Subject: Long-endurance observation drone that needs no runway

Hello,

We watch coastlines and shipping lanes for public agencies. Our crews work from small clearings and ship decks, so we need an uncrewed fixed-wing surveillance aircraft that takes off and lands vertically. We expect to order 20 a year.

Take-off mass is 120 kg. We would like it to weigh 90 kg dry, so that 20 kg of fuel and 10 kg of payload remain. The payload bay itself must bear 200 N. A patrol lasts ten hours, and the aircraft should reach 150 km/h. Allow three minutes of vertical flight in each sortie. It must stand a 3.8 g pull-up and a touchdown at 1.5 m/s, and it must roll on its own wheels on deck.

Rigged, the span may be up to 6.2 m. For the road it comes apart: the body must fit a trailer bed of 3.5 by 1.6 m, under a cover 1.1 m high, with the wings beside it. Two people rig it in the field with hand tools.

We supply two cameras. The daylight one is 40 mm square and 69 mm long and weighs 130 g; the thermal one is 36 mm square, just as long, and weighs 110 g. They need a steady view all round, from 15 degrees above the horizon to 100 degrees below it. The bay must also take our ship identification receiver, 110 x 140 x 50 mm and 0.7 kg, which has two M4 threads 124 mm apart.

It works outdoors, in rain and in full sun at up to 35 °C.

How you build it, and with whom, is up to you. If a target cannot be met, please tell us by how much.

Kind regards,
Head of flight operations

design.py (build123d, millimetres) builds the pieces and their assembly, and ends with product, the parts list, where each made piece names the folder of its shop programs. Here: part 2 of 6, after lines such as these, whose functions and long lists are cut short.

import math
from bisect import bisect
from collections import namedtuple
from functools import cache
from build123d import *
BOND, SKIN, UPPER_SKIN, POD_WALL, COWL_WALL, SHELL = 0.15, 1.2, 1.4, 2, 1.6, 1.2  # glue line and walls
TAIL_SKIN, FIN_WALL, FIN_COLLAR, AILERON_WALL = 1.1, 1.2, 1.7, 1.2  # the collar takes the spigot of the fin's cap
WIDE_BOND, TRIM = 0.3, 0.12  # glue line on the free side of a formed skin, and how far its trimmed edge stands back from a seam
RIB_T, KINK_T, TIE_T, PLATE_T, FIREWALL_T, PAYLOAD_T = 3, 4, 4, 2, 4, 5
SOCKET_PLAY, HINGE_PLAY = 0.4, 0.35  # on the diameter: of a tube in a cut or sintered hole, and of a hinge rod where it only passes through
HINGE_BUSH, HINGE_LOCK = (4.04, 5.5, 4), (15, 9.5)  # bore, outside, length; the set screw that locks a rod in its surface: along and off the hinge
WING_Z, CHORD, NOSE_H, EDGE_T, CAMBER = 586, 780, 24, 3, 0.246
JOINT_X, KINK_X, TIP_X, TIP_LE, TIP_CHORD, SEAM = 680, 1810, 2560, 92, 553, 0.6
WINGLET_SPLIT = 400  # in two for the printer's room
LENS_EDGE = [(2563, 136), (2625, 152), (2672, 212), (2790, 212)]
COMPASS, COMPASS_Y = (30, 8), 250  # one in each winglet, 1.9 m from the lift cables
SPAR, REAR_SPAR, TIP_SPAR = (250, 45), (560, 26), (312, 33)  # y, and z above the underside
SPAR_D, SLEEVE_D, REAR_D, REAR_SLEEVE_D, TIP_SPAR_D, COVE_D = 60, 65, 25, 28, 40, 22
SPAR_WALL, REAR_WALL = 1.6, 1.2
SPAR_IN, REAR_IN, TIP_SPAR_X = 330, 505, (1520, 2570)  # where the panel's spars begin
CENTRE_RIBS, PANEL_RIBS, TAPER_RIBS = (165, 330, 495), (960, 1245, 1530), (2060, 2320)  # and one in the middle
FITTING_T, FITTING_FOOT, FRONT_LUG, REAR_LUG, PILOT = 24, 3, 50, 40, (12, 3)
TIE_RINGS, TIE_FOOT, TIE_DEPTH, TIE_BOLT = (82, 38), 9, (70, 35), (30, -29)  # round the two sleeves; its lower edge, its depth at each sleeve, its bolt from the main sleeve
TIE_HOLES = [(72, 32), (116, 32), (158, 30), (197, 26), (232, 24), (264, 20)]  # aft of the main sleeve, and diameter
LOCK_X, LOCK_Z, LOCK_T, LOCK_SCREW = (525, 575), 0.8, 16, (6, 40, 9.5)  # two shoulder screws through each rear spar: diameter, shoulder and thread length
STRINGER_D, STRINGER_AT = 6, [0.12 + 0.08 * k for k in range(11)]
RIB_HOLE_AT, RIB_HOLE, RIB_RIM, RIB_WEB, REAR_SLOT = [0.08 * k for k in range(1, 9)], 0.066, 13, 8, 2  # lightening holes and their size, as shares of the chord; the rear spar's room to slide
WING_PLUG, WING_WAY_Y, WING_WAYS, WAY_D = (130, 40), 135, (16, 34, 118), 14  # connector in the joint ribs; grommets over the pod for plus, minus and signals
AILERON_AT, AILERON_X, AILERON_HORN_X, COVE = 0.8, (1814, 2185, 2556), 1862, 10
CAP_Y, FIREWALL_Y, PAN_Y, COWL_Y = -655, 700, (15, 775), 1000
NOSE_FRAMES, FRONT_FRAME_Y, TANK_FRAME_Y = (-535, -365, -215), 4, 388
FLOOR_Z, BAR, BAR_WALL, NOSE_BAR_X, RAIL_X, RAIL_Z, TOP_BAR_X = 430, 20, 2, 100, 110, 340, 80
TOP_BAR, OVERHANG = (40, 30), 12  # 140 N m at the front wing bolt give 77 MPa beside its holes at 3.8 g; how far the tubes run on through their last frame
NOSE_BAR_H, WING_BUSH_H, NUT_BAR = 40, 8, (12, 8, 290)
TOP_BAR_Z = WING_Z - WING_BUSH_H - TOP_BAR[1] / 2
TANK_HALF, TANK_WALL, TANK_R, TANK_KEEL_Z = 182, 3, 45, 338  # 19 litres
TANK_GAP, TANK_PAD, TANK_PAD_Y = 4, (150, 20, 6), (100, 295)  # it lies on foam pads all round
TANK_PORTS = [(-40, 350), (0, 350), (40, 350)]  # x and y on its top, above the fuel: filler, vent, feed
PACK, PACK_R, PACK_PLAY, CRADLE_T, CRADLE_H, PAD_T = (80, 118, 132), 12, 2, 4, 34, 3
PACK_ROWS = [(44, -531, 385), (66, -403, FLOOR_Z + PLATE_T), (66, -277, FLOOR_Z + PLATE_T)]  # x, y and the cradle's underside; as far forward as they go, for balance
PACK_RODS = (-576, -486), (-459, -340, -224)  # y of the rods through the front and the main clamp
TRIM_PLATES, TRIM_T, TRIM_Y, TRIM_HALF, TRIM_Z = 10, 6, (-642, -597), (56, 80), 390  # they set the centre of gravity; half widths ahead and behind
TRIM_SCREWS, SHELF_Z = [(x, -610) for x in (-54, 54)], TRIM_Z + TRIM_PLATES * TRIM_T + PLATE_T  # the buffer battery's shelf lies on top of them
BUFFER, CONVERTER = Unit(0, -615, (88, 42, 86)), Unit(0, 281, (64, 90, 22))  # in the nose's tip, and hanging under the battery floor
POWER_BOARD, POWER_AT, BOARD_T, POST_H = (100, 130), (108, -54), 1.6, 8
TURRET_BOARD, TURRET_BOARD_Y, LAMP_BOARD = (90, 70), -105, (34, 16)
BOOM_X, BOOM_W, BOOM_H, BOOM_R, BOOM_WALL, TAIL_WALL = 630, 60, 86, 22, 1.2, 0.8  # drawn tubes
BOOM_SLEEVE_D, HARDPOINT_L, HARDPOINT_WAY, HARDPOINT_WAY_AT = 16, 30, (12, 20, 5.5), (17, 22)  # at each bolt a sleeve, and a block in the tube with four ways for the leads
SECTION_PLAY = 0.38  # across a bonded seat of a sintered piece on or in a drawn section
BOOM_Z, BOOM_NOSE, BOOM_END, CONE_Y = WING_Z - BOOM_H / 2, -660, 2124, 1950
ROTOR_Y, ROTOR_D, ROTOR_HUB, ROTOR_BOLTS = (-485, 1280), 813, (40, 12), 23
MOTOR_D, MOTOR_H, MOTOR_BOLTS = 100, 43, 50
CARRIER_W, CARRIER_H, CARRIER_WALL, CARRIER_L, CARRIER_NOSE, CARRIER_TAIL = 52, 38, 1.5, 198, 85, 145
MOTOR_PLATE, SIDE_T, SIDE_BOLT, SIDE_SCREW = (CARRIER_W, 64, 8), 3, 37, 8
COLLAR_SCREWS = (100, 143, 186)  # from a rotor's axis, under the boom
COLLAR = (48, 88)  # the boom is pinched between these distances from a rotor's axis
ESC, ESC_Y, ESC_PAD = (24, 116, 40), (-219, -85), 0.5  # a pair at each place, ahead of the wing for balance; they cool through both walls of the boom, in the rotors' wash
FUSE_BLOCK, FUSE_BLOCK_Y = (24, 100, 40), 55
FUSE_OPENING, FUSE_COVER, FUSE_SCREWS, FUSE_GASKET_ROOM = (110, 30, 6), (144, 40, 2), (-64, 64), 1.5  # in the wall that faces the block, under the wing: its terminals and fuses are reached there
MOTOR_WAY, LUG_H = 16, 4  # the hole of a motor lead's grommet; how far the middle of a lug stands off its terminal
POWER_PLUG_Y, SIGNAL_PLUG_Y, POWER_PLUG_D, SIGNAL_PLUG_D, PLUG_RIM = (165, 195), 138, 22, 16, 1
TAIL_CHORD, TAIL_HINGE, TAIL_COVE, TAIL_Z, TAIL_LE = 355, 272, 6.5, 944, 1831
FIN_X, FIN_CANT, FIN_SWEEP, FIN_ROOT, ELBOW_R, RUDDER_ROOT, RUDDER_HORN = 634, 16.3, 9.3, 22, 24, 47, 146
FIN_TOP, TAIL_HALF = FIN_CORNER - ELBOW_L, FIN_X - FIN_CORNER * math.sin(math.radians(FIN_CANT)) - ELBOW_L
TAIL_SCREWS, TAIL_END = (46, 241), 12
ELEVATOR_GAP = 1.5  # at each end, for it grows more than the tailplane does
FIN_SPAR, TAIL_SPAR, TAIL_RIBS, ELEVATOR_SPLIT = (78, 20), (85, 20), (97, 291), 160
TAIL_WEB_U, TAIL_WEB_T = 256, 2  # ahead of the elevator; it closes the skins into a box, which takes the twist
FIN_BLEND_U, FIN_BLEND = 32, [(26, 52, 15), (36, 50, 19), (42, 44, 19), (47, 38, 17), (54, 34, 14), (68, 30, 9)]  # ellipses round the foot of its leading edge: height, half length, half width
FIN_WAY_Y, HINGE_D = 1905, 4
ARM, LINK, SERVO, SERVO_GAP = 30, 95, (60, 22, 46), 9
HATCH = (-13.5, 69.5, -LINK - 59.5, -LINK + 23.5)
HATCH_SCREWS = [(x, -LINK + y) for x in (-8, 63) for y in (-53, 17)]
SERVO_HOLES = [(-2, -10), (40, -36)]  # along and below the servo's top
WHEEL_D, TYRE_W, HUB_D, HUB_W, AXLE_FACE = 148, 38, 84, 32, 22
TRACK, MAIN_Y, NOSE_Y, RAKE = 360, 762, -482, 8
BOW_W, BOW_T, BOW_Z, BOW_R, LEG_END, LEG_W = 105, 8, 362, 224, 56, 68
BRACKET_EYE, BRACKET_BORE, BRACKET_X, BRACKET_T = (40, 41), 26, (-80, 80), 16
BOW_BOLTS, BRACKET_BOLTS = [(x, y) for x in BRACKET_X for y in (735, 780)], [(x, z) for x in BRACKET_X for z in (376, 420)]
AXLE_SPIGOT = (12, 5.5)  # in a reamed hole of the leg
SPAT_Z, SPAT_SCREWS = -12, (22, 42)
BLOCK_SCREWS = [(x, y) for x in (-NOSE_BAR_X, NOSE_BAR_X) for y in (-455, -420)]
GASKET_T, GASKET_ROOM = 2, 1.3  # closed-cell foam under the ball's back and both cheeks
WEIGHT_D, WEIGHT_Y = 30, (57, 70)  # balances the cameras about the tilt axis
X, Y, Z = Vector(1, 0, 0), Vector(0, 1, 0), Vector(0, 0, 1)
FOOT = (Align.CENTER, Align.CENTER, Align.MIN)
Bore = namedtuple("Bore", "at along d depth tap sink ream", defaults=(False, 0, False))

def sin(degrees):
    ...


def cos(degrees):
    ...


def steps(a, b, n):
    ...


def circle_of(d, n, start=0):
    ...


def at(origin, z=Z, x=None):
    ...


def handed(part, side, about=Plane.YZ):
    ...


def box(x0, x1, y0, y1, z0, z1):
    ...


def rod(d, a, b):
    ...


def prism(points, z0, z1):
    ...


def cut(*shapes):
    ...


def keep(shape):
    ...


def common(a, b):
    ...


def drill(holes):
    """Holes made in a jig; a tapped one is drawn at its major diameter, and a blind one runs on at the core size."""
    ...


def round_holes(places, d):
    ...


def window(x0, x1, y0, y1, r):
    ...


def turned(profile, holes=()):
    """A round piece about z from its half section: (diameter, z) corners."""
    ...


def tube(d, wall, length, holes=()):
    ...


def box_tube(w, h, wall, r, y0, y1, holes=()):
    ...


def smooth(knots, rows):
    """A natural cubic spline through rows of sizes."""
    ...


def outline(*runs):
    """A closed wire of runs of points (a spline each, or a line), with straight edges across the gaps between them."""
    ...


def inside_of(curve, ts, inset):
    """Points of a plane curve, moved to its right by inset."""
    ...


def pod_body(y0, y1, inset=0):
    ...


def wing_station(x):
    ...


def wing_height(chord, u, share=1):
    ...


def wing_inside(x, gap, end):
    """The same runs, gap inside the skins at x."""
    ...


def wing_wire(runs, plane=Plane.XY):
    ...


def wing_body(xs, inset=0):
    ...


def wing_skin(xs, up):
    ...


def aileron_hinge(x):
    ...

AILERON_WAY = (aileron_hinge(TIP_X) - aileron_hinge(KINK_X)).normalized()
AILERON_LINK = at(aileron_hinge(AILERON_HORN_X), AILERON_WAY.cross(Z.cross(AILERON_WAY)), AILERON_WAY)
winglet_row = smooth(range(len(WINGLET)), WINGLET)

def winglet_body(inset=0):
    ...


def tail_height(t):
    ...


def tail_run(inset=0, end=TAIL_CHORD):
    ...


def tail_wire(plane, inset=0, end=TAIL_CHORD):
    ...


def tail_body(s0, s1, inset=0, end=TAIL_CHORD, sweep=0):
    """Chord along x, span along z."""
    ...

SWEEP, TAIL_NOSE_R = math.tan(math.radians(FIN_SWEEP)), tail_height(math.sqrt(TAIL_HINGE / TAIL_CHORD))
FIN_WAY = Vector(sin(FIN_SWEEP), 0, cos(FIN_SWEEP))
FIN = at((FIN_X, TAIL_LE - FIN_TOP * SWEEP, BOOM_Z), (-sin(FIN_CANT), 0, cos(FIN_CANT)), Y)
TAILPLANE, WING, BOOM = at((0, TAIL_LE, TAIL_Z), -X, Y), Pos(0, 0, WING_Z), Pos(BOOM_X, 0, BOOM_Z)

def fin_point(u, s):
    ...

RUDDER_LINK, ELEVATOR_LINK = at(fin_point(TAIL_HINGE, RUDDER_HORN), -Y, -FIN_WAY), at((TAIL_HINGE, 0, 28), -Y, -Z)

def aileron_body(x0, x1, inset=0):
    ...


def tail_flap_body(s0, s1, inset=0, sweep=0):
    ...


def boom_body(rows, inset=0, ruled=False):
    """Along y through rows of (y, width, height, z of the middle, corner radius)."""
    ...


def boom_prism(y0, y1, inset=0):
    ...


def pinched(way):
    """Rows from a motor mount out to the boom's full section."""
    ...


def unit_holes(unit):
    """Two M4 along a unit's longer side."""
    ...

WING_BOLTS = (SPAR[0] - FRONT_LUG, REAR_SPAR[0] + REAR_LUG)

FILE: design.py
def make_pack_cradle():
    x, y, _ = PACK_ROWS[1]
    with BuildPart() as cradle:
        with BuildSketch():
            RectangleRounded(PACK[0] + 2 * PACK_PLAY + 3.6, PACK[1] + 2 * PACK_PLAY + 3.6, 2)
            for y0, y1 in ((-48, -6), (6, 48)):
                window(-22, 22, y0, y1, 10)
        extrude(amount=CRADLE_H)
        cut(*(rod(11, (math.copysign(NOSE_BAR_X - x, u), v - y, 0), (math.copysign(NOSE_BAR_X - x, u), v - y, 3)) for u, v in BLOCK_SCREWS))  # over the screws' heads
        with Locations((0, 0, CRADLE_T)):
            Box(PACK[0] + 2 * PACK_PLAY, PACK[1] + 2 * PACK_PLAY, CRADLE_H, align=FOOT, mode=Mode.SUBTRACT)
    return cradle.part


def make_nose_cradle():
    """Holds the front pair of packs low between the longerons; its toe is bonded in the hull, and carries the trim plates."""
    x, y, z = PACK_ROWS[0]
    half, y0, y1 = NOSE_BAR_X - BAR / 2 - BOND, y - PACK[1] / 2 - PACK_PLAY, y + PACK[1] / 2 + PACK_PLAY
    with BuildPart() as cradle:
        add(box(-half, half, y0 - CRADLE_T, y1 + 2, z, z + CRADLE_H))
        chamfer(cradle.edges().filter_by(Axis.Y).group_by(Axis.Z)[0], 5)
        cut(*(prism([(k * 76, y0 - CRADLE_T - 1), (k * 95, y0 - CRADLE_T - 1), (k * 95, y0 + 22), (k * 76, y0 + 22)], z - 1, z + CRADLE_H + 1) for k in (-1, 1)))  # clear of the hull
        add(common(pod_body(CAP_Y, y0 + 10, POD_WALL + WIDE_BOND), prism([(k * (w + 1), v) for k, w, v in ((-1, 54, TRIM_Y[0]), (1, 54, TRIM_Y[0]), (1, 70, y0), (-1, 70, y0))], z - 30, TRIM_Z)))
        cut(box(-x - PACK[0] / 2 - PACK_PLAY, x + PACK[0] / 2 + PACK_PLAY, y0, y1, z + CRADLE_T, z + CRADLE_H + 1))
        between = x - PACK[0] / 2 - PACK_PLAY
        add(box(-between, between, PACK_RODS[0][0] + 8, PACK_RODS[0][1] - 8, z + 1, z + CRADLE_H))
        add([rod(11, (0, v, z - 6), (0, v, z + 1)) for v in PACK_RODS[0]])
        cut(*(rod(d, (0, v, z - 7), (0, v, top)) for v in PACK_RODS[0] for d, top in ((5, z + 2), (4.5, z + 5))))
        cut(*(rod(6, (u, v, TRIM_Z - 10), (u, v, TRIM_Z + 1)) for u, v in TRIM_SCREWS))
    return cradle.part


def make_trim_plate(t, hole):
    """hole: for the buffer battery's screws, or for their heads."""
    with BuildPart() as plate:
        with BuildSketch() as plan:
            Polygon(*[(k * TRIM_HALF[n], TRIM_Y[n]) for k, n in ((-1, 0), (1, 0), (1, 1), (-1, 1))], align=None)
            fillet(plan.vertices(), 4)
            round_holes(TRIM_SCREWS, 6)
            round_holes(unit_holes(BUFFER), hole)
        extrude(amount=t)
    return plate.part


def make_pack_clamp(k):
    """Over the front pair of packs (0), or over the other four (1)."""
    rods, width = PACK_RODS[k], (100, 140)[k]
    with BuildPart() as clamp:
        with BuildSketch():
            with Locations((0, (rods[0] + rods[-1]) / 2)):
                RectangleRounded(width, rods[-1] - rods[0] + 18, 10)
            round_holes([(0, y) for y in rods], 4.5)
            for y0, y1 in zip(rods, rods[1:]):
                for x0, x1 in ((10 - width / 2, -10 - 20 * k), (10 + 20 * k, width / 2 - 10)):
                    window(x0, x1, y0 + 14, y1 - 14, 10)
        extrude(amount=PLATE_T)
    return clamp.part


PACK_PAD = (PACK[0] - 2 * PACK_R + 8, PACK[1], PAD_T + 1)  # squeezed by a quarter
PACK_SIDE_PAD = (50, 16, PACK_PLAY + 1)  # on each wall of a cradle; they hold a pack, and give as it swells


def make_pad(size):
    with BuildPart() as pad:
        with BuildSketch():
            RectangleRounded(*size[:2], 3)
        extrude(amount=size[2])
    return pad.part


TANK_Y, TANK_Z = (FRONT_FRAME_Y + PLATE_T + TANK_GAP, TANK_FRAME_Y - TANK_GAP), (FLOOR_Z + TANK_GAP, TOP_BAR_Z - TOP_BAR[1] / 2 - TANK_GAP)
TANK_HOLES = [Bore((x, y, TANK_Z[1]), -Z, 16, 10) for x, y in TANK_PORTS]


def tank_body(inset=0):
    """It lies on the nose longerons, with its keel between them, just ahead of the centre of gravity."""
    keel, (z0, z1) = NOSE_BAR_X - BAR / 2 - TANK_GAP, TANK_Z
    with BuildPart() as tank:
        with BuildSketch(Plane.XZ.offset(-TANK_Y[0] - inset)) as section:
            with Locations((0, (z0 + z1) / 2)):
                RectangleRounded(2 * (TANK_HALF - inset), z1 - z0 - 2 * inset, TANK_R - inset)
            with Locations((0, TANK_KEEL_Z + 80)):
                RectangleRounded(2 * (keel - inset), 160 - 2 * inset, 20 - inset)
            fillet([v for v in section.vertices() if abs(abs(v.X) - keel + inset) < 0.01 and abs(v.Y - z0 - inset) < 0.01], 4 + inset)
        extrude(amount=TANK_Y[0] - TANK_Y[1] + 2 * inset)
        fillet(tank.edges().group_by(Axis.Y)[0] + tank.edges().group_by(Axis.Y)[-1], 12 - inset)
        cut(*(rod(26 + 2 * inset, (x, WING_BOLTS[0], TANK_KEEL_Z - 1), (x, WING_BOLTS[0], z1 + 1)) for x in (-TOP_BAR_X, TOP_BAR_X)))  # they tie its top and floor, and let a key up to the wing's bolts
    return tank.part


def make_tank():
    with BuildPart() as tank:
        add(tank_body())
        cut(tank_body(TANK_WALL))
        drill(TANK_HOLES)
    return tank.part


# ---------------------------------------------------------------- servo bays, alike at all five surfaces

def hatch_box(link, grow=0, top=-SERVO[1] / 2):
    x0, x1, y0, y1 = HATCH
    return link * Solid.extrude(hatch_face(grow).moved(Pos(0, 0, -60)), (0, 0, 60 + top))


def hatch_face(grow=0):
    x0, x1, y0, y1 = HATCH
    wire = Wire.make_rect(x1 - x0 + 2 * grow, y1 - y0 + 2 * grow, Plane(((x0 + x1) / 2, (y0 + y1) / 2, 0)))
    return Face(wire.fillet_2d(5 + grow, wire.vertices()))


SERVO_SEAT = at((SERVO_GAP, -LINK, 0), -X, -Y)  # the servo in a linkage's frame
SERVO_SCREWS = [(SERVO_GAP - z, -LINK - x) for x, z in SERVO_HOLES]
HATCH_SEAT = -SERVO[1] / 2 - 2.2


def servo_bay(link, room):
    """A wall round the servo from skin to skin, with four bosses for the hatch."""
    with BuildPart() as bay:
        add(hatch_box(link, 3, 70))
        cut(hatch_box(link, 0.6, 80))
        add([link * rod(12, (x + math.copysign(1.5, x), y + math.copysign(1.5, y + LINK), -SERVO[1] / 2), (x + math.copysign(1.5, x), y + math.copysign(1.5, y + LINK), 70)) for x, y in HATCH_SCREWS])
        keep(room)
        cut(*(link * rod(2.3, (x, y, -12), (x, y, 2)) for x, y in HATCH_SCREWS), link * rod(9, (32, -LINK - 40, 0), (32, -LINK - 70, 0)))
    return bay.part


def servo_hatch(link, outer, inner):
    """Hollow inside its rim, but for the screws' bosses and a collar round the arm's slot."""
    with BuildPart() as hatch:
        add(hatch_box(link))
        keep(outer)
        with BuildPart(mode=Mode.SUBTRACT):
            add(hatch_box(link, -1.6, 0))
            keep(inner)
            cut(link * box(-5.5, SERVO_GAP + 1.5, -LINK - 19.5, -LINK + 19.5, -40, 1), *(link * rod(13, (x, y, -40), (x, y, 1)) for x, y in HATCH_SCREWS + SERVO_SCREWS))
        cut(link * box(-4, SERVO_GAP, -LINK - 18, -LINK + 18, -40, 0))  # for the arm
        for d, top in ((6.4, HATCH_SEAT), (3.4, 0)):
            cut(*(link * rod(d, (x, y, -30), (x, y, top)) for x, y in HATCH_SCREWS + SERVO_SCREWS))
    return hatch.part


def add_horn(link, root):
    """The horn under a control surface, with the seats for its M3 insert and for that of the set screw which locks the hinge rod."""
    with BuildPart() as horn:
        with BuildSketch(Plane.YZ.offset(4)):
            Polygon((3.5, -root + 2), (-4.5, -ARM + 2), (4.5, -ARM - 3), (30, -root * 0.55), align=None)
            with Locations((0, -ARM)):
                Circle(5.5)
        extrude(amount=5)
        add(rod(7.6, (3, 0, -ARM), (5, 0, -ARM)))
        cut(rod(4, (2, 0, -ARM), (10, 0, -ARM)))
    add(link * horn.part)
    along, off = HINGE_LOCK
    cut(*(link * rod(d, (along, 0, -top), (along, 0, -ARM)) for d, top in ((3.4, 0), (4, off - 4), (5.5, off))))


# ---------------------------------------------------------------- wing

CENTRE_X, PANEL_X = (-JOINT_X + SEAM / 2, JOINT_X - SEAM / 2), (JOINT_X + SEAM / 2, KINK_X, TIP_X - TRIM)
BOOM_BOLTS = (SPAR[0] + FRONT_LUG, REAR_SPAR[0] + REAR_LUG)
CENTRE_HOLES = [Bore((side * x, y, 0), Z, d, 10) for side in (1, -1) for x, y, d in (
    *((TOP_BAR_X, y, 16.5) for y in WING_BOLTS), *((BOOM_X, y, 25) for y in BOOM_BOLTS), *((x, REAR_SPAR[0], 12) for x in LOCK_X),
    *((BOOM_X, y, POWER_PLUG_D + 0.4) for y in POWER_PLUG_Y), (BOOM_X, SIGNAL_PLUG_Y, SIGNAL_PLUG_D + 0.4), *((x, WING_WAY_Y, WAY_D) for x in WING_WAYS))]


def aileron_cutout():
    a, b = aileron_hinge(KINK_X), aileron_hinge(TIP_X + 40)
    wire = Wire.make_polygon([(a.X, a.Y - COVE), (b.X, b.Y - COVE), (b.X, CHORD + 40), (a.X, CHORD + 40)])
    return Face(wire.fillet_2d(5.5, [wire.vertices().group_by(Axis.X)[0].sort_by(Axis.Y)[0]]))


def aileron_opening():
    return hatch_face(0.6).moved(at((*tuple(aileron_hinge(AILERON_HORN_X))[:2], 0), Z, (AILERON_WAY.X, AILERON_WAY.Y, 0)))


def make_centre_skin(up):
    with BuildPart() as skin:
        add(wing_skin(CENTRE_X, up))
        drill(CENTRE_HOLES if up < 0 else [])
    return skin.part


def make_panel_skin(up, side):
    with BuildPart() as skin:
        add(wing_skin(PANEL_X, up))
        cut(*(Solid.extrude(f.moved(Pos(0, 0, -5)), (0, 0, 120)) for f in [aileron_cutout()] + [aileron_opening()] * (up < 0)))
    return handed(skin.part, side)


def rib_face(x, end=0.95):
    return Face(wing_wire(wing_inside(x, BOND, end)))


BUSH_SEAT, SLANT_PLAY = HINGE_BUSH[1] + 0.3, 0.2  # the bushes are set in epoxy, in line on their rod; more room where a rod or tube passes a rib aslant
STRINGERS = [(0, 0), *((u, up) for up in (1, -1) for u in STRINGER_AT)]  # share of the chord; upper skin, lower skin, or (0) behind the seam of the nose
TAPER_STRINGERS = [(u, up) for u, up in STRINGERS if u < 0.7]


def stringer_point(x, u, up):
    (le, chord), inset = wing_station(x), (UPPER_SKIN if up > 0 else SKIN) + BOND + STRINGER_D / 2
    if up > 0:
        return Vector(x, *inside_of(lambda t: (le + chord * t * t, wing_height(chord, t * t)), [math.sqrt(u)], inset)[0])
    if up < 0:
        return Vector(x, *inside_of(lambda t: (le + 0.2 * chord * t * t, NOSE_H * max(1 - t, 0) ** 2), [math.sqrt(u / 0.2)], -inset)[0])
    return Vector(x, le + inset, NOSE_H - 0.7)


def stringer_notches(x, stringers):
    for u, up in stringers:
        p = stringer_point(x, u, up)
        with Locations((p.Y - 5 * (not up), p.Z + 5 * up)):
            SlotCenterToCenter(10, STRINGER_D + SOCKET_PLAY, rotation=90 * abs(up), mode=Mode.SUBTRACT)


def rib_holes(x, tubes, share=1):
    """Round lightening holes between the stringers, clear of the tubes: (y, diameter)."""
    le, chord = wing_station(x)
    for u in RIB_HOLE_AT:
        y, high = le + u * chord, wing_height(chord, u)
        d = min(share * RIB_HOLE * chord, high - 2 * RIB_RIM, *(2 * (abs(y - middle) - RIB_WEB) - size for middle, size in tubes))
        if d > 15:
            round_holes([(y, high / 2)], int(d))


def make_wing_rib(spar, rear, kind):
    """A rib of the straight wing. kind: "open" has only lightening holes, "joint" a connector, "lap" also carries the tip spar, "kink" also the aileron's hinge.
    Near the sleeve ties the rear spar lies in a slot, in which the rib is free to grow."""
    tubes = [(SPAR[0], spar), (REAR_SPAR[0], rear)]
    with BuildPart() as rib:
        with BuildSketch():
            add(rib_face(0, 0.985 if kind == "kink" else 0.95))
            round_holes([SPAR], spar + SOCKET_PLAY)
            if kind == "joint" or spar == SLEEVE_D:
                with Locations(REAR_SPAR):
                    SlotCenterToCenter(REAR_SLOT, rear + SOCKET_PLAY, mode=Mode.SUBTRACT)
            else:
                round_holes([REAR_SPAR], rear + SOCKET_PLAY)
            if kind == "joint":
                round_holes([WING_PLUG], SIGNAL_PLUG_D + 0.1)
                tubes.append((WING_PLUG[0], SIGNAL_PLUG_D))
            if kind in ("lap", "kink"):
                round_holes([TIP_SPAR], TIP_SPAR_D + SOCKET_PLAY)
                tubes.append((TIP_SPAR[0], TIP_SPAR_D))
            if kind == "kink":
                round_holes([tuple(aileron_hinge(KINK_X - KINK_T / 2))[1:]], BUSH_SEAT + SLANT_PLAY)
            rib_holes(0, tubes, 1 if kind == "open" else 0.85)
            if kind in ("open", "lap"):
                stringer_notches(0, STRINGERS)
        extrude(amount=KINK_T if kind == "kink" else RIB_T)
    return rib.part


def cove_point(x):
    return aileron_hinge(x) - Y * 38


def make_taper_rib(k):
    """Its tongue carries the aileron's hinge rod."""
    x = TAPER_RIBS[k]
    hinge, (le, chord) = aileron_hinge(x + RIB_T / 2), wing_station(x)
    with BuildPart() as rib:
        with BuildSketch():
            add(rib_face(x + RIB_T, (hinge.Y - 23 - le) / chord))
            with Locations((hinge.Y - 15, hinge.Z)):
                SlotCenterToCenter(30, 14)
            round_holes([(hinge.Y, hinge.Z)], BUSH_SEAT + SLANT_PLAY)
            round_holes([tuple(cove_point(hinge.X))[1:]], COVE_D + SOCKET_PLAY + SLANT_PLAY)
            round_holes([TIP_SPAR], TIP_SPAR_D + SOCKET_PLAY)
            rib_holes(x, [(TIP_SPAR[0], TIP_SPAR_D), (cove_point(x).Y, COVE_D)])
            stringer_notches(hinge.X, TAPER_STRINGERS)
        extrude(amount=RIB_T)
    return rib.part


CENTRE_SPAN = CENTRE_X[1] - CENTRE_X[0]
COVE_X = (KINK_X + 8, TIP_X - 26)
TUBES = {  # diameter, wall, length, holes; the panel's spars slide in their sleeves with 0.4 of play
    "Spar sleeve": (SLEEVE_D, 2.3, CENTRE_SPAN, []),
    "Rear sleeve": (REAR_SLEEVE_D, 1.3, CENTRE_SPAN, [Bore((0, -REAR_SLEEVE_D / 2, CENTRE_SPAN / 2 + k * x), Y, LOCK_SCREW[0] + 0.1, REAR_SLEEVE_D + 3) for k in (-1, 1) for x in LOCK_X]),
    "Panel spar": (SPAR_D, SPAR_WALL, KINK_X + 2 - SPAR_IN, []),
    "Rear spar": (REAR_D, REAR_WALL, KINK_X + 2 - REAR_IN, [Bore((-REAR_D / 2, 0, x - REAR_IN), X, LOCK_SCREW[0] + 0.2, REAR_D + 3) for x in LOCK_X]),
    "Tip spar": (TIP_SPAR_D, 1.2, TIP_SPAR_X[1] - TIP_SPAR_X[0], []),
    "Cove spar": (COVE_D, 1, round((COVE_X[1] - COVE_X[0]) / AILERON_WAY.X), []),
    "Aileron hinge rod": (HINGE_D, 0, 790, []),
    **{f"{name} stringer": (STRINGER_D, 0.5, length, []) for name, length in (("Centre", 1352), ("Inner", 1224), ("Short", 516), ("Middle", 128), ("Panel", 1121), ("Taper", 715), ("Aileron", 570))},
    "Longeron sleeve": (10, 2.2, NOSE_BAR_H, []),  # this and the carrier's go in from outside, through both walls
    "Fin spar": (FIN_SPAR[1], 1, 420, []),
    "Rudder hinge rod": (HINGE_D, 0.8, 395, []),
    "Tail spar": (TAIL_SPAR[1], 1, round(2 * TAIL_HALF) - 2 * TAIL_END - 1, []),
    "Elevator hinge rod": (HINGE_D, 0.8, round(2 * TAIL_HALF) - 2, []),
    "Carrier sleeve": (8, 1.3, CARRIER_W, []),
    "Balance weight": (WEIGHT_D, 0, WEIGHT_Y[1] - WEIGHT_Y[0], []),
}


def make_tube(name):
    return tube(*TUBES[name])


FRONT_FITTING_HOLES, REAR_FITTING_HOLES = ([Bore((lug, FITTING_FOOT - drop, FITTING_T / 2), Y, *size) for size in ((8, 30, True), (PILOT[0] + 0.1, PILOT[1] + 0.5))]
                                           for lug, drop in ((FRONT_LUG, SPAR[1]), (REAR_LUG, REAR_SPAR[1])))
LOCK_FOOT, LOCK_TOP = FITTING_FOOT - REAR_SPAR[1], LOCK_Z + LOCK_SCREW[1] + LOCK_SCREW[2] + 0.2 - REAR_SPAR[1]
LOCK_FITTING_HOLES = [Bore((0, LOCK_FOOT, LOCK_T / 2), Y, LOCK_SCREW[0] + 0.1, LOCK_Z + LOCK_SCREW[1] - FITTING_FOOT), Bore((0, LOCK_TOP, LOCK_T / 2), -Y, 5, 15, True)]
TIE_BOLT_HOLE = Bore((*TIE_BOLT, FITTING_T), -Z, 5.1, FITTING_T + 3)

def make_fitting(bore, drop, lug, holes):
    """Bonded round a sleeve."""
    r, foot = bore / 2 + 5, FITTING_FOOT - drop
    with BuildPart() as fitting:
        with BuildSketch() as side:
            Circle(r)
            with Locations((-r * 0.55, foot)):
                Rectangle(lug + 13 + r * 0.55, 22, align=(Align.MIN, Align.MIN))
            fillet([v for v in side.vertices() if abs(math.hypot(v.X, v.Y) - r) < 0.01 and v.Y < foot + 22.01 and (v.X < 0 or abs(v.Y - foot - 22) < 0.01)], 7)
            Circle(bore / 2 + 0.05, mode=Mode.SUBTRACT)
        extrude(amount=FITTING_T)
        chamfer([e for e in fitting.edges().filter_by(GeomType.CIRCLE) if abs(e.radius - bore / 2 - 0.05) < 0.01], 0.5)
        drill(holes)
        pilot = holes[-1]
        cut(Solid.make_cone(pilot.d / 2, 0, pilot.d / 2 / math.tan(math.radians(59)), Plane(Vector(pilot.at) + Y * pilot.depth, z_dir=Y)))  # the drill's point
    return fitting.part


def make_front_fitting():
    return make_fitting(SLEEVE_D, SPAR[1], FRONT_LUG, [TIE_BOLT_HOLE, *FRONT_FITTING_HOLES])


def make_rear_fitting():
    return make_fitting(REAR_SLEEVE_D, REAR_SPAR[1], REAR_LUG, REAR_FITTING_HOLES)


def make_sleeve_tie():
    """Bonded and bolted on the faces of a pair of fittings. It takes the rear bolt's load, 590 N at 3.8 g, to the main sleeve, at 75 MPa."""
    rear, foot, nose = (REAR_SPAR[0] - SPAR[0], REAR_SPAR[1] - SPAR[1]), TIE_FOOT - SPAR[1], -TIE_BOLT[0] - 8
    depth = lambda y: TIE_DEPTH[0] + (TIE_DEPTH[1] - TIE_DEPTH[0]) * y / rear[0]
    with BuildPart() as tie:
        with BuildSketch() as side:
            Polygon((nose, foot), (rear[0], foot), (rear[0], foot + TIE_DEPTH[1]), (0, foot + TIE_DEPTH[0]), (nose, 0), align=None)
            fillet(side.vertices().group_by(Axis.X)[0].sort_by(Axis.Y)[0], 6)
            for centre, d, sleeve in zip(((0, 0), rear), TIE_RINGS, (SLEEVE_D, REAR_SLEEVE_D)):
                with Locations(centre):
                    Circle(d / 2)
                round_holes([centre], sleeve + SOCKET_PLAY)
            round_holes([(k * TIE_BOLT[0], TIE_BOLT[1]) for k in (-1, 1)], 5.1)
            for y, d in TIE_HOLES:
                round_holes([(y, foot + depth(y) / 2)], d)
        extrude(amount=TIE_T)
    return tie.part


def make_lock_fitting():
    """Bonded round the rear sleeve."""
    r = REAR_SLEEVE_D / 2 + 0.05
    with BuildPart() as fitting:
        with BuildSketch():
            with Locations((0, (LOCK_FOOT + LOCK_TOP) / 2)):
                RectangleRounded(2 * r + 8, LOCK_TOP - LOCK_FOOT, 13)
            Circle(r, mode=Mode.SUBTRACT)
        extrude(amount=LOCK_T)
        chamfer([e for e in fitting.edges().filter_by(GeomType.CIRCLE) if abs(e.radius - r) < 0.01], 0.5)
        drill(LOCK_FITTING_HOLES)
    return fitting.part


def make_spar_nose(d, wall):
    """Bonded into a spar's end, which it leads into the sleeve."""
    spigot = d - 2 * wall - 0.3
    return turned([(spigot - 3, 10), (spigot - 1, 10), (spigot, 9), (spigot, 0), (d - 0.2, 0), (d - 0.2, -1), (d - 7, -12), (d - 10, -12), (spigot - 3, -2)])


def make_aileron_bay(side):
    room = Solid.make_loft([wing_wire(wing_inside(x, BOND, 0.9), Plane.YZ.offset(x)) for x in (KINK_X, TIP_X)], True)
    return handed(servo_bay(AILERON_LINK, room), side)


def make_aileron_hatch(side):
    return handed(servo_hatch(AILERON_LINK, wing_body((KINK_X, TIP_X)), box(KINK_X, TIP_X, 0, CHORD, SHELL, NOSE_H)), side)


def make_aileron(k, side):
    """In two halves for the printer's room, joined by a spigot"""
    x0, x1, tongue = AILERON_X[k] + 0.1 * k, AILERON_X[k + 1], TAPER_RIBS[k] + RIB_T / 2
    a, b = aileron_hinge(x0 - 20), aileron_hinge(x1 + 20)
    with BuildPart() as flap:
        add(aileron_body(x0, x1))
        if k == 0:
            add(aileron_body(x1 - 1, x1 + 8, AILERON_WALL + BOND))
        with BuildPart(mode=Mode.SUBTRACT):  # hollow, but for blocks at the hinge and the horn, and ribs
            add(aileron_body(x0 - 1 + 4 * (k == 0), x1 - 3, AILERON_WALL))
            for u, v, aft in ((tongue - 6, tongue + 6, 14), *[(AILERON_HORN_X - 2, AILERON_HORN_X + 24, 36)] * (k == 0), *((x, x + 1.2, CHORD) for x in (x0 + 90, tongue + 7))):
                cut(box(u, v, 0, aileron_hinge(u).Y + aft, -5, 60))
        cut(rod(HINGE_D + HINGE_PLAY, a, b), rod(8, a + Y * 32 - Z * 3, b + Y * 32 - Z * 3))  # hinge, and the way out for the powder
        h = aileron_hinge(tongue)
        cut(box(tongue - 3, tongue + 3, h.Y - 30, h.Y + 9, -5, 60))
        if k == 0:
            add_horn(AILERON_LINK, 19)
    return handed(flap.part, side)


def lens_room(grow=0):
    edge = [(x - grow * 0.5, y + grow) for x, y in LENS_EDGE]
    return prism([(edge[0][0], 40), *edge, (edge[-1][0], 40)], -20, 220)


LAMP_WAY = (Vector(LENS_EDGE[1]) - Vector(LENS_EDGE[0])).normalized()
LAMP = at(Vector(LENS_EDGE[0]) + LAMP_WAY * 26 + Z * 30, LAMP_WAY.cross(Z), LAMP_WAY)


@cache
def winglet_shell():
    with BuildPart() as shell:
        add(winglet_body())
        with BuildPart(mode=Mode.SUBTRACT):
            add(winglet_body(SHELL + 0.1))
            cut(box(2500, 2800, WINGLET_SPLIT - 1.5, WINGLET_SPLIT + 1.5, -20, 220), lens_room(2.5))
    return shell.part


WINGLET_PEGS, PEG_HOLES = [(2590, 22), (2672, 54)], (8.3, 8.9)  # the first peg locates, the second clocks
COMPASS_SEAT = (lambda x, z, roll, *_: at((x, COMPASS_Y, z), (-sin(roll), 0, cos(roll)), Y))(*winglet_row(0.6)) * Pos(0, 0, 0.8)


def make_winglet_front(side):
    y = WINGLET_SPLIT - 0.05
    spigot = lambda gap, share, x0, x1: Solid.extrude(Face(wing_wire(wing_inside(TIP_X, gap, share), Plane.YZ.offset(x0))), (x1 - x0, 0, 0))
    with BuildPart() as front:
        add(winglet_shell())
        cut(box(2500, 2800, y, 800, -20, 220), lens_room())
        add(spigot(BOND, 0.53, TIP_X - 22, TIP_X + 1).cut(spigot(2, 0.525, TIP_X - 23, TIP_X + 2)))
        add([rod(8, (x, y - 1, z), (x, y + 6, z)) for x, z in WINGLET_PEGS])
        cut(rod(TIP_SPAR_D + SOCKET_PLAY, (TIP_X - 30, *TIP_SPAR), (TIP_SPAR_X[1] + 1, *TIP_SPAR)), rod(16, (TIP_X - 5, 190, 32), (TIP_X + 8, 190, 32)))
        cut(rod(10, (2630, y - 5, 32), (2630, y + 5, 32)), LAMP * rod(6, (24, 0, 1), (24, 0, -6)))
        add(COMPASS_SEAT * rod(COMPASS[0] + 3, (0, 0, 0.2), (0, 0, COMPASS[1] + 1.5)))  # a pocket for the compass
        cut(*(COMPASS_SEAT * rod(d, (0, 0, -4), (0, 0, depth)) for d, depth in ((COMPASS[0] + 0.3, COMPASS[1] + 0.1), (8, COMPASS[1] + 3))))
    return handed(front.part, side)


def winglet_pocket():
    """Carries the hollow on into the thin tip."""
    wires = []
    for k in steps(3.8, 5, 6):
        x, z, roll, le, te, share = winglet_row(k)
        plane, ys = Plane((x, 0, z), x_dir=Y, z_dir=(cos(roll), 0, sin(roll))), (max(WINGLET_SPLIT + 12, le + 0.25 * (te - le)), le + 0.82 * (te - le))
        corners = [*((y, 2.4) for y in ys), *((y, wing_height(te - le, (y - le) / (te - le), share) - 1.6) for y in ys[::-1])]
        wires.append(Wire.make_polygon([plane.from_local_coords(p) for p in corners]))
    return Solid.make_loft(wires, True)


def make_winglet_rear(side):
    y = WINGLET_SPLIT + 0.05
    with BuildPart() as rear:
        add(winglet_shell())
        keep(box(2500, 2800, y, 800, -20, 220))
        cut(winglet_pocket())
        add(rod(10, aileron_hinge(TIP_X + 1.5), aileron_hinge(TIP_X + 14)))
        cut(*(rod(d, (x, y - 1, z), (x, y + 7, z)) for (x, z), d in zip(WINGLET_PEGS, PEG_HOLES)), rod(10, (2630, y - 5, 32), (2630, y + 5, 32)))
        cut(rod(HINGE_D + HINGE_PLAY, aileron_hinge(TIP_X - 10), aileron_hinge(TIP_X + 160)))
    return handed(rear.part, side)


def make_tip_lens(side):
    with BuildPart() as lens:
        add(winglet_body())
        keep(lens_room(-0.12))
        cut(common(winglet_body(2.2), lens_room(-4)))
        cut(LAMP * box(-LAMP_BOARD[0] / 2 - 1, LAMP_BOARD[0] / 2 + 9, -LAMP_BOARD[1] / 2 - 1, LAMP_BOARD[1] / 2 + 1, -1, 8))  # the lamps look through its back wall
    return handed(lens.part, side)


def make_lamp_board():
    with BuildPart() as board:
        Box(*LAMP_BOARD, BOARD_T, align=FOOT)
    return board.part


# ---------------------------------------------------------------- booms

MAIN_TUBE_Y, TAIL_TUBE_Y = (ROTOR_Y[0] + COLLAR[1], ROTOR_Y[1] - COLLAR[1]), (ROTOR_Y[1] + COLLAR[1], CONE_Y)
BOOM_SECTION, TAIL_SECTION, CARRIER_SECTION = (BOOM_W, BOOM_H, BOOM_WALL, BOOM_R), (BOOM_W, BOOM_H, TAIL_WALL, BOOM_R), (CARRIER_W, CARRIER_H, CARRIER_WALL, 3)
ESC_SCREWS = [y + k * (size[1] / 2 - 13) for y, size in (*((y, ESC) for y in ESC_Y), (FUSE_BLOCK_Y, FUSE_BLOCK)) for k in (-1, 1)]
WALL_SCREWS = [(wall, y) for wall, ys in ((1, ESC_SCREWS), (-1, ESC_SCREWS[:-2])) for y in ys]
FUSE_WALL = at((-BOOM_W / 2, FUSE_BLOCK_Y, 0), -X, Y)
MAIN_TUBE_HOLES = [*(Bore((0, y, -BOOM_H / 2), Z, BOOM_SLEEVE_D + 0.1, BOOM_H + 7) for y in BOOM_BOLTS), *(Bore((wall * BOOM_W / 2, y, 0), -wall * X, 3.4, 4) for wall, y in WALL_SCREWS),
                   *(Bore((-BOOM_W / 2, FUSE_BLOCK_Y + y, 0), X, 6, 5) for y in FUSE_SCREWS),
                   *(Bore((0, y, -BOOM_H / 2), Z, 5.5, 5) for s in COLLAR_SCREWS for y in (ROTOR_Y[0] + s, ROTOR_Y[1] - s)),
                   *(Bore((0, y, BOOM_H / 2), -Z, POWER_PLUG_D - 2.9, 12) for y in POWER_PLUG_Y), Bore((0, SIGNAL_PLUG_Y, BOOM_H / 2), -Z, SIGNAL_PLUG_D - 2.9, 10)]
FIN_ON_BOOM = BOOM.inverse() * FIN


def on_boom(point):
    return (FIN_ON_BOOM * Pos(point)).position


def tail_tube_holes(side):
    top, foot = on_boom(fin_point(FIN_SPAR[0], 58)), on_boom(fin_point(FIN_SPAR[0], 0))
    flip = lambda v: Vector(side * v.X, v.Y, v.Z)
    return [Bore(flip(top), flip(foot - top), FIN_SPAR[1] + 0.5, 40), Bore((-side * 6, FIN_WAY_Y, BOOM_H / 2), -Z, 14, 10)]


def carrier_holes():
    return [Bore((0, 0, CARRIER_H / 2), -Z, MOTOR_WAY, CARRIER_H + 7), *(Bore((CARRIER_W / 2, k * SIDE_BOLT, 0), -X, 8.1, CARRIER_W + 4) for k in (-1, 1))]


def fuse_opening():
    with BuildSketch() as opening:
        RectangleRounded(*FUSE_OPENING)
    return FUSE_WALL * opening.face()


def make_boom_tube():
    with BuildPart() as boom:
        add(box_tube(*BOOM_SECTION, *MAIN_TUBE_Y, MAIN_TUBE_HOLES))
        extrude(fuse_opening(), 5, dir=X, mode=Mode.SUBTRACT)
    return boom.part


def make_boom_hardpoint():
    """Bonded round a bolt's sleeve and to all four walls of the boom, it passes the bolt's load to the side walls."""
    inset, (x, z) = BOOM_WALL + SECTION_PLAY / 2, HARDPOINT_WAY_AT
    with BuildPart() as block:
        with BuildSketch(Plane.XZ):
            RectangleRounded(BOOM_W - 2 * inset, BOOM_H - 2 * inset, BOOM_R - inset)
            with GridLocations(2 * x, 2 * z, 2, 2):
                RectangleRounded(*HARDPOINT_WAY, mode=Mode.SUBTRACT)
        extrude(amount=HARDPOINT_L / 2, both=True)
        chamfer([edge for face in block.faces().filter_by(Plane.XZ) for edge in face.edges()], 0.8)
        Cylinder(BOOM_SLEEVE_D / 2 + BOND, BOOM_H, mode=Mode.SUBTRACT)
    return block.part


def make_fuse_cover():
    """Its rim stiffens it and keeps the leads off the opening's edge."""
    length, width, r = FUSE_OPENING
    with BuildPart() as cover:
        with BuildSketch(Plane.XY.offset(FUSE_GASKET_ROOM)):
            RectangleRounded(*FUSE_COVER[:2], 10)
        extrude(amount=FUSE_COVER[2])
        chamfer(cover.edges().group_by(Axis.Z)[-1], 1)
        with BuildSketch(Plane.XY.offset(FUSE_GASKET_ROOM)):
            RectangleRounded(length - 1, width - 1, r - 0.5)
            RectangleRounded(length - 5, width - 5, r - 2.5, mode=Mode.SUBTRACT)
        extrude(amount=-11)
        add([rod(8, (x, 0, 0.5), (x, 0, FUSE_GASKET_ROOM)) for x in FUSE_SCREWS])
        cut(*(rod(4.5, (x, 0, 0), (x, 0, 5)) for x in FUSE_SCREWS))
    return cover.part


def make_fuse_cover_gasket():
    length, width, r = FUSE_OPENING
    with BuildPart() as gasket:
        with BuildSketch():
            RectangleRounded(length + 8, width + 8, r + 4)
            RectangleRounded(length, width, r, mode=Mode.SUBTRACT)
        extrude(amount=GASKET_T)
    return gasket.part


def make_tail_tube(side):
    return box_tube(*TAIL_SECTION, *TAIL_TUBE_Y, tail_tube_holes(side))


def make_motor_carrier(ahead, behind):
    return box_tube(*CARRIER_SECTION, -ahead, behind, carrier_holes())


def carrier_room(y0, y1, grow=SECTION_PLAY / 2):
    return boom_body([(y, CARRIER_W, CARRIER_H, 0, 3) for y in (y0, y1)], -grow, True)


def make_collar(length, wall, screws=()):
    """Fairs the boom into a motor mount, and is bonded on the carrier, which runs right through it into the tube.
    The main tube is screwed to it, so that the controllers come out; the tail tube is bonded."""
    with BuildPart() as collar:
        add(boom_body(pinched(1)))
        add(boom_prism(COLLAR[1] - 1, length, wall + 0.1))
        cut(carrier_room(0, length + 1))
        with BuildSketch(Plane.XZ.offset(-length)):  # lightening
            with Locations(*[(0, z) for z in (29.6, -29.6)[:1 if screws else 2]]):
                RectangleRounded(40, 17, 8)
            if screws:
                with Locations(*[(x, -27) for x in (-14, 14)]):
                    RectangleRounded(12, 11, 5)
        extrude(amount=length - COLLAR[1] + 8, mode=Mode.SUBTRACT)
        for y in screws:
            cut(rod(6, (0, y, -BOOM_H / 2), (0, y, wall + 11.5 - BOOM_H / 2)))
    return collar.part


def make_boom_collar():
    return make_collar(CARRIER_L, BOOM_WALL, COLLAR_SCREWS)


def make_tail_collar():
    return make_collar(CARRIER_TAIL, TAIL_WALL)


def make_boom_nose():
    tip = BOOM_NOSE - ROTOR_Y[0]
    rows = [(-COLLAR[1] + (tip + COLLAR[1]) * sin(a), BOOM_W * cos(a) ** 0.85, BOOM_H * cos(a) ** 1.05, -16 * sin(a) ** 2, BOOM_R * cos(a) ** 0.85 + 5 * cos(a) * sin(a)) for a in steps(0, 84, 10)]
    rows = [(y, w, max(h, w), z, min(r, w * 0.48)) for y, w, h, z, r in rows]
    with BuildPart() as nose:
        add(boom_body(pinched(-1)))
        add(boom_body(rows))
        cut(carrier_room(-CARRIER_NOSE - 0.2, 0), boom_body(rows[1:-3], 2), rod(24, (0, -COLLAR[1] + 5, 0), (0, -COLLAR[1] - 20, 0)))
    return nose.part


def cone_rows():
    """Stations close together, so that the loft runs fair."""
    row = smooth((0, 0.2, 0.4, 0.58, 0.74, 0.86, 0.95, 1), ((60, 86, 0), (59, 85, 0.3), (55, 81, 1), (48, 74, 2), (39, 65, 3), (29, 54, 4.5), (18, 41, 7), (7, 24, 12)))
    return [(CONE_Y + (BOOM_END - CONE_Y) * f, w, h, (BOOM_H - h) / 2 - drop, min(BOOM_R, w * 0.46)) for f in steps(0, 1, 20) for w, h, drop in [row(f)]]


RUDDER_BUSHES = (RUDDER_ROOT - 2.4, FIN_TOP + 2.2)  # their middles, in the tail cone and the fin's cap


def make_tail_cone(side):
    """Its long spigot is the socket of the fin's spar; a boss on top carries the rudder."""
    spar, hinge = (lambda s: on_boom(fin_point(FIN_SPAR[0], s))), (lambda s: on_boom(fin_point(TAIL_HINGE, s)))
    with BuildPart() as cone:
        add(boom_body(cone_rows()))
        add(boom_prism(spar(0).Y - 30, CONE_Y + 1, TAIL_WALL + 0.1))
        cut(boom_prism(spar(0).Y - 31, CONE_Y + 4, TAIL_WALL + 1.3), boom_body([(CONE_Y + 3, *cone_rows()[0][1:]), *cone_rows()[1:-1]], SHELL))
        add(common(rod(FIN_SPAR[1] + 6, spar(-60), spar(60)), boom_prism(CONE_Y - 200, CONE_Y, TAIL_WALL + 0.7)))
        add(rod(12, hinge(18), hinge(RUDDER_ROOT - 0.4)))
        cut(rod(FIN_SPAR[1] + SOCKET_PLAY, spar(-26), spar(60)), rod(HINGE_D + HINGE_PLAY, hinge(24), hinge(60)), rod(14, (-6, FIN_WAY_Y, 20), (-6, FIN_WAY_Y, 60)))
        cut(rod(BUSH_SEAT, hinge(RUDDER_BUSHES[0] - HINGE_BUSH[2] / 2), hinge(60)))
    return handed(cone.part, side)


MOTOR_PLATE_HOLES = [*(Bore((x, y, 0), Z, 5.5, MOTOR_PLATE[2] + 3, False, 11.2) for x, y in circle_of(MOTOR_BOLTS, 4, 45)),
                     *(Bore((k * CARRIER_W / 2, y, MOTOR_PLATE[2] / 2), -k * X, 4, 14, 10) for k in (-1, 1) for y in (-SIDE_SCREW, SIDE_SCREW))]
SIDE_Z = (CARRIER_H + MOTOR_PLATE[2]) / 2


def make_motor_plate(holes=MOTOR_PLATE_HOLES):
    with BuildPart() as plate:
        with BuildSketch():
            RectangleRounded(*MOTOR_PLATE[:2], 6)
            Circle(MOTOR_WAY / 2 + 2, mode=Mode.SUBTRACT)
        extrude(amount=MOTOR_PLATE[2])
        drill(holes)
    return plate.part


def make_mount_plate():
    top = SIDE_Z + MOTOR_PLATE[2] / 2 - 0.2
    with BuildPart() as plate:
        with BuildSketch() as diamond:
            Polygon((-49, 0), (-19, -top), (19, -top), (49, 0), (19, top), (-19, top), align=None)
            fillet(diamond.vertices(), 7)
            SlotOverall(34, 13, rotation=90, mode=Mode.SUBTRACT)
            round_holes([(-SIDE_BOLT, 0), (SIDE_BOLT, 0)], 5.5)
            round_holes([(-21, 0), (21, 0)], 11)
            round_holes([(x, z) for x in (-SIDE_SCREW, SIDE_SCREW) for z in (-SIDE_Z, SIDE_Z)], 4.3)
        extrude(amount=SIDE_T)
    return plate.part


def make_hub_plate(d, bolts, n, hole):
    with BuildPart() as plate:
        with BuildSketch():
            Circle(d / 2)
            round_holes(circle_of(bolts, n), hole)
            round_holes([(0, 0)], 10.2)
        extrude(amount=SIDE_T)
    return plate.part


# ---------------------------------------------------------------- tail

def make_fin(side):
    end, boom = TAIL_HINGE - TAIL_COVE, FIN_ON_BOOM.inverse()
    with BuildPart() as fin:
        add(tail_body(FIN_ROOT, FIN_TOP, 0, end, SWEEP))
        add(Solid.make_loft([Wire(Edge.make_ellipse(a, b, Plane(fin_point(FIN_BLEND_U, s), -X, Z))) for s, a, b in FIN_BLEND]))
        with BuildPart(mode=Mode.SUBTRACT):
            add([tail_body(s0, s1, wall, TAIL_HINGE - 15, SWEEP)
                 for s0, s1, wall in ((FIN_ROOT + 10, 250, FIN_WALL), (251.5, FIN_TOP - 22, FIN_WALL), (FIN_TOP - 20.5, FIN_TOP + 1, FIN_COLLAR))])  # two ribs hold the spar
            cut(boom * boom_prism(CONE_Y - 300, CONE_Y + 150, -2), rod(FIN_SPAR[1] + 7, fin_point(FIN_SPAR[0], 0), fin_point(FIN_SPAR[0], 70)))  # a saddle on the boom, and the spar's boss
        add(servo_bay(RUDDER_LINK, tail_body(54, 240, SHELL / 2, end, SWEEP)))
        cut(hatch_box(RUDDER_LINK, 0.5), rod(2 * TAIL_NOSE_R + 3, fin_point(TAIL_HINGE, 0), fin_point(TAIL_HINGE, FIN_TOP + 10)))
        cut(rod(FIN_SPAR[1] + SOCKET_PLAY, fin_point(FIN_SPAR[0], 0), fin_point(FIN_SPAR[0], FIN_TOP)), rod(12, fin_point(102, 0), fin_point(102, FIN_TOP)))
        cut(boom * boom_prism(CONE_Y - 300, CONE_Y + 150, -0.1), boom * rod(14, (-6, FIN_WAY_Y, 20), (-6, FIN_WAY_Y, 58)))
    return handed(fin.part, side, Plane.XZ)


def make_rudder_hatch(side):
    return handed(servo_hatch(RUDDER_LINK, tail_body(54, 240, sweep=SWEEP), tail_body(54, 240, SHELL, TAIL_HINGE, SWEEP)), side, Plane.XZ)


def make_rudder(side):
    top = FIN_TOP - 2.5
    with BuildPart() as rudder:
        add(tail_flap_body(RUDDER_ROOT + 2, top, 0, SWEEP))
        cut(*(tail_flap_body(s0, s1, 1, SWEEP) for s0, s1 in ((RUDDER_ROOT + 7, RUDDER_HORN - 22), (RUDDER_HORN + 1, 270), (271.2, top - 4))))
        add(rod(10, fin_point(TAIL_HINGE, RUDDER_ROOT), fin_point(TAIL_HINGE, RUDDER_ROOT + 5)))
        cut(*(rod(d, fin_point(TAIL_HINGE + u, 0), fin_point(TAIL_HINGE + u, FIN_TOP + 5)) for u, d in ((0, HINGE_D + HINGE_PLAY), (18, 6))))
        add_horn(RUDDER_LINK, 9.5)
    return handed(rudder.part, side, Plane.XZ)


TAIL_ON_FIN = FIN.inverse() * TAILPLANE


def tail_window(u0, u1, inset):
    """Corners of an opening that follows the tail's section from u0 to u1."""
    top = [(u, tail_height(math.sqrt(u / TAIL_CHORD)) - inset) for u in steps(u0, u1, 1 + round((u1 - u0) / 45))]
    return top + [(u, -v) for u, v in top[::-1]]


def make_fin_cap(side):
    """The elbow from fin to tailplane, which two screws hold."""
    centre, turn = fin_point(0, FIN_TOP + 0.1) + Y * ELBOW_R, 90 - FIN_CANT
    planes = [Plane(centre + Vector(0, -cos(a), sin(a)) * ELBOW_R, X, (0, sin(a), cos(a))) for a in steps(0, turn - 0.3, 6)]
    with BuildPart() as cap:
        add(Solid.revolve(Face(tail_wire(planes[0])), turn - 0.3, Axis(centre, -X)))
        add(tail_body(FIN_TOP - 14, FIN_TOP + 0.1, FIN_COLLAR + BOND, 225, SWEEP))
        for span, depth in (((10, 38), 20), ((54, 222), 20), ((249, 264), 0), ((280, 330), 0)):
            way = Face(Wire.make_polygon([planes[0].from_local_coords(p) for p in tail_window(*span, 3 if depth else 1.3)]))
            cut(Solid.revolve(way, turn + 5, Axis(centre, -X)), *[Solid.extrude(way, -FIN_WAY * 20)] * bool(depth))
        cut(rod(HINGE_D + HINGE_PLAY, fin_point(TAIL_HINGE, FIN_TOP - 5), fin_point(TAIL_HINGE, FIN_TOP + 50)))
        cut(rod(BUSH_SEAT, fin_point(TAIL_HINGE, FIN_TOP - 5), fin_point(TAIL_HINGE, RUDDER_BUSHES[1] + HINGE_BUSH[2] / 2)))
        for u in TAIL_SCREWS:
            cut(TAIL_ON_FIN * rod(4.5, (u, 0, -TAIL_HALF + 2), (u, 0, -TAIL_HALF - 50)), TAIL_ON_FIN * rod(9, (u, 0, -TAIL_HALF - 8), (u, 0, -TAIL_HALF - 50)))
    return handed(cap.part, side, Plane.XZ)


TAIL_SKIN_HALF = TAIL_HALF - TAIL_END - 0.1


def elevator_opening():
    return hatch_face(0.6).moved(ELEVATOR_LINK)


def make_tail_skin(up):
    outer, inner = ([(u, -up * v, -TAIL_SKIN_HALF) for u, v in tail_run(inset, TAIL_HINGE - TAIL_COVE)] for inset in (0, TAIL_SKIN))
    with BuildPart() as skin:
        add(Solid.extrude(Face(outline(outer, inner[::-1])), (0, 0, 2 * TAIL_SKIN_HALF)))
        cut(box(-5, 5, -TRIM, TRIM, -TAIL_HALF, TAIL_HALF))
        if up < 0:
            cut(Solid.extrude(elevator_opening(), (0, 40, 0)))
    return skin.part


def make_tail_rib():
    with BuildPart() as rib:
        with BuildSketch():
            add(Face(tail_wire(Plane.XY, TAIL_SKIN + WIDE_BOND, TAIL_HINGE - 14)))
            with Locations((TAIL_HINGE - 10, 0)):
                SlotCenterToCenter(20, 12)
            round_holes([(TAIL_HINGE, 0)], BUSH_SEAT)
            round_holes([(TAIL_SPAR[0], 0)], TAIL_SPAR[1] + SOCKET_PLAY)
            round_holes([(u, 0) for u in (48, 130, 160, 190)], 20)
            round_holes([(220, 0)], 15)
        extrude(amount=RIB_T)
    return rib.part


def make_tail_web():
    """One length, from rib to rib."""
    with BuildPart() as web:
        with BuildSketch():
            Rectangle(TAIL_RIBS[1] - TAIL_RIBS[0] - RIB_T - 2 * BOND, round(2 * tail_run(TAIL_SKIN + BOND, TAIL_WEB_U + TAIL_WEB_T)[-1][1], 1))
        extrude(amount=TAIL_WEB_T)
    return web.part


def make_tail_end_rib():
    with BuildPart() as rib:
        add(tail_body(0, TAIL_END))
        add(tail_body(TAIL_END - 1, TAIL_END + 14, TAIL_SKIN + WIDE_BOND, TAIL_HINGE - 18))
        cut(rod(TAIL_SPAR[1] + SOCKET_PLAY, (TAIL_SPAR[0], 0, TAIL_END), (TAIL_SPAR[0], 0, 40)), *(rod(5, (u, 0, -1), (u, 0, 10)) for u in TAIL_SCREWS))
        cut(rod(HINGE_D + HINGE_PLAY, (TAIL_HINGE, 0, -1), (TAIL_HINGE, 0, 20)))
        with BuildSketch():
            for span, inset in (((10, 39), 2.7), ((53, 72), 2.7), ((98, 163), 2.7), ((166, 234), 2.7), ((248, 266), 2.7), ((278, 330), 1.3)):
                Polygon(*tail_window(*span, inset)[::-1], align=None)
        extrude(amount=40, mode=Mode.SUBTRACT)
    return rib.part


def make_elevator_bay():
    return servo_bay(ELEVATOR_LINK, tail_body(-100, 100, TAIL_SKIN + WIDE_BOND, TAIL_HINGE))


def make_elevator_hatch():
    return servo_hatch(ELEVATOR_LINK, tail_body(-100, 100), tail_body(-100, 100, SHELL, TAIL_HINGE))


def make_elevator(middle):
    """In three lengths for the printer's room, joined by spigots"""
    end, horn = TAIL_HALF - TAIL_END - ELEVATOR_GAP, ELEVATOR_LINK.position.Z
    with BuildPart() as flap:
        if middle:
            tongues = (-TAIL_RIBS[0], TAIL_RIBS[0])
            add(tail_flap_body(-ELEVATOR_SPLIT, ELEVATOR_SPLIT))
            add(tail_flap_body(-ELEVATOR_SPLIT - 10, ELEVATOR_SPLIT + 10, 1.15))
            rooms = [(-ELEVATOR_SPLIT + 2, tongues[0] - 5), (tongues[0] + 5, horn - 21), (horn, tongues[1] - 5), (tongues[1] + 5, ELEVATOR_SPLIT - 2)]
        else:
            tongues = (TAIL_RIBS[1],)
            add(tail_flap_body(ELEVATOR_SPLIT + 0.1, end))
            rooms = [(ELEVATOR_SPLIT - 1, tongues[0] - 5), (tongues[0] + 5, end - 3)]
        cut(*(tail_flap_body(*span, 1) for span in rooms))
        cut(*(rod(d, (TAIL_HINGE + u, 0, -500), (TAIL_HINGE + u, 0, 500)) for u, d in ((0, HINGE_D + HINGE_PLAY), (20, 6))))
        cut(*(box(TAIL_HINGE - 20, TAIL_HINGE + 7, -20, 20, s - 2.5, s + 2.5) for s in tongues))
        if middle:
            add_horn(ELEVATOR_LINK, 9.5)
    return flap.part


# ---------------------------------------------------------------- landing gear

AXLE_Z, LEG_X = WHEEL_D / 2, TRACK - AXLE_FACE
STRUT_WAY = Vector(0, sin(RAKE), cos(RAKE))
NOSE_LEG = at((0, NOSE_Y, AXLE_Z), STRUT_WAY, X)
BOW_HOLES = [*(Bore((x, y - MAIN_Y, BOW_Z), -Z, 8.5, BOW_T + 4) for x, y in BOW_BOLTS),
             *(h for k in (-1, 1) for h in (Bore((k * LEG_X, 0, AXLE_Z), -k * X, AXLE_SPIGOT[0], BOW_T + 6, ream=True), *(Bore((k * LEG_X, 0, AXLE_Z + s), -k * X, 4, BOW_T + 4, True) for s in SPAT_SCREWS)))]

BRACKET_HOLES = [*(Bore((y - FIREWALL_Y - BRACKET_EYE[0], -BRACKET_EYE[1], BRACKET_T / 2), Y, 8, 23, 19) for _, y in BOW_BOLTS[:2]),
                 *(Bore((-BRACKET_EYE[0], z - BOW_Z - BRACKET_EYE[1], BRACKET_T / 2), X, 8, 22, 18) for _, z in BRACKET_BOLTS[:2])]
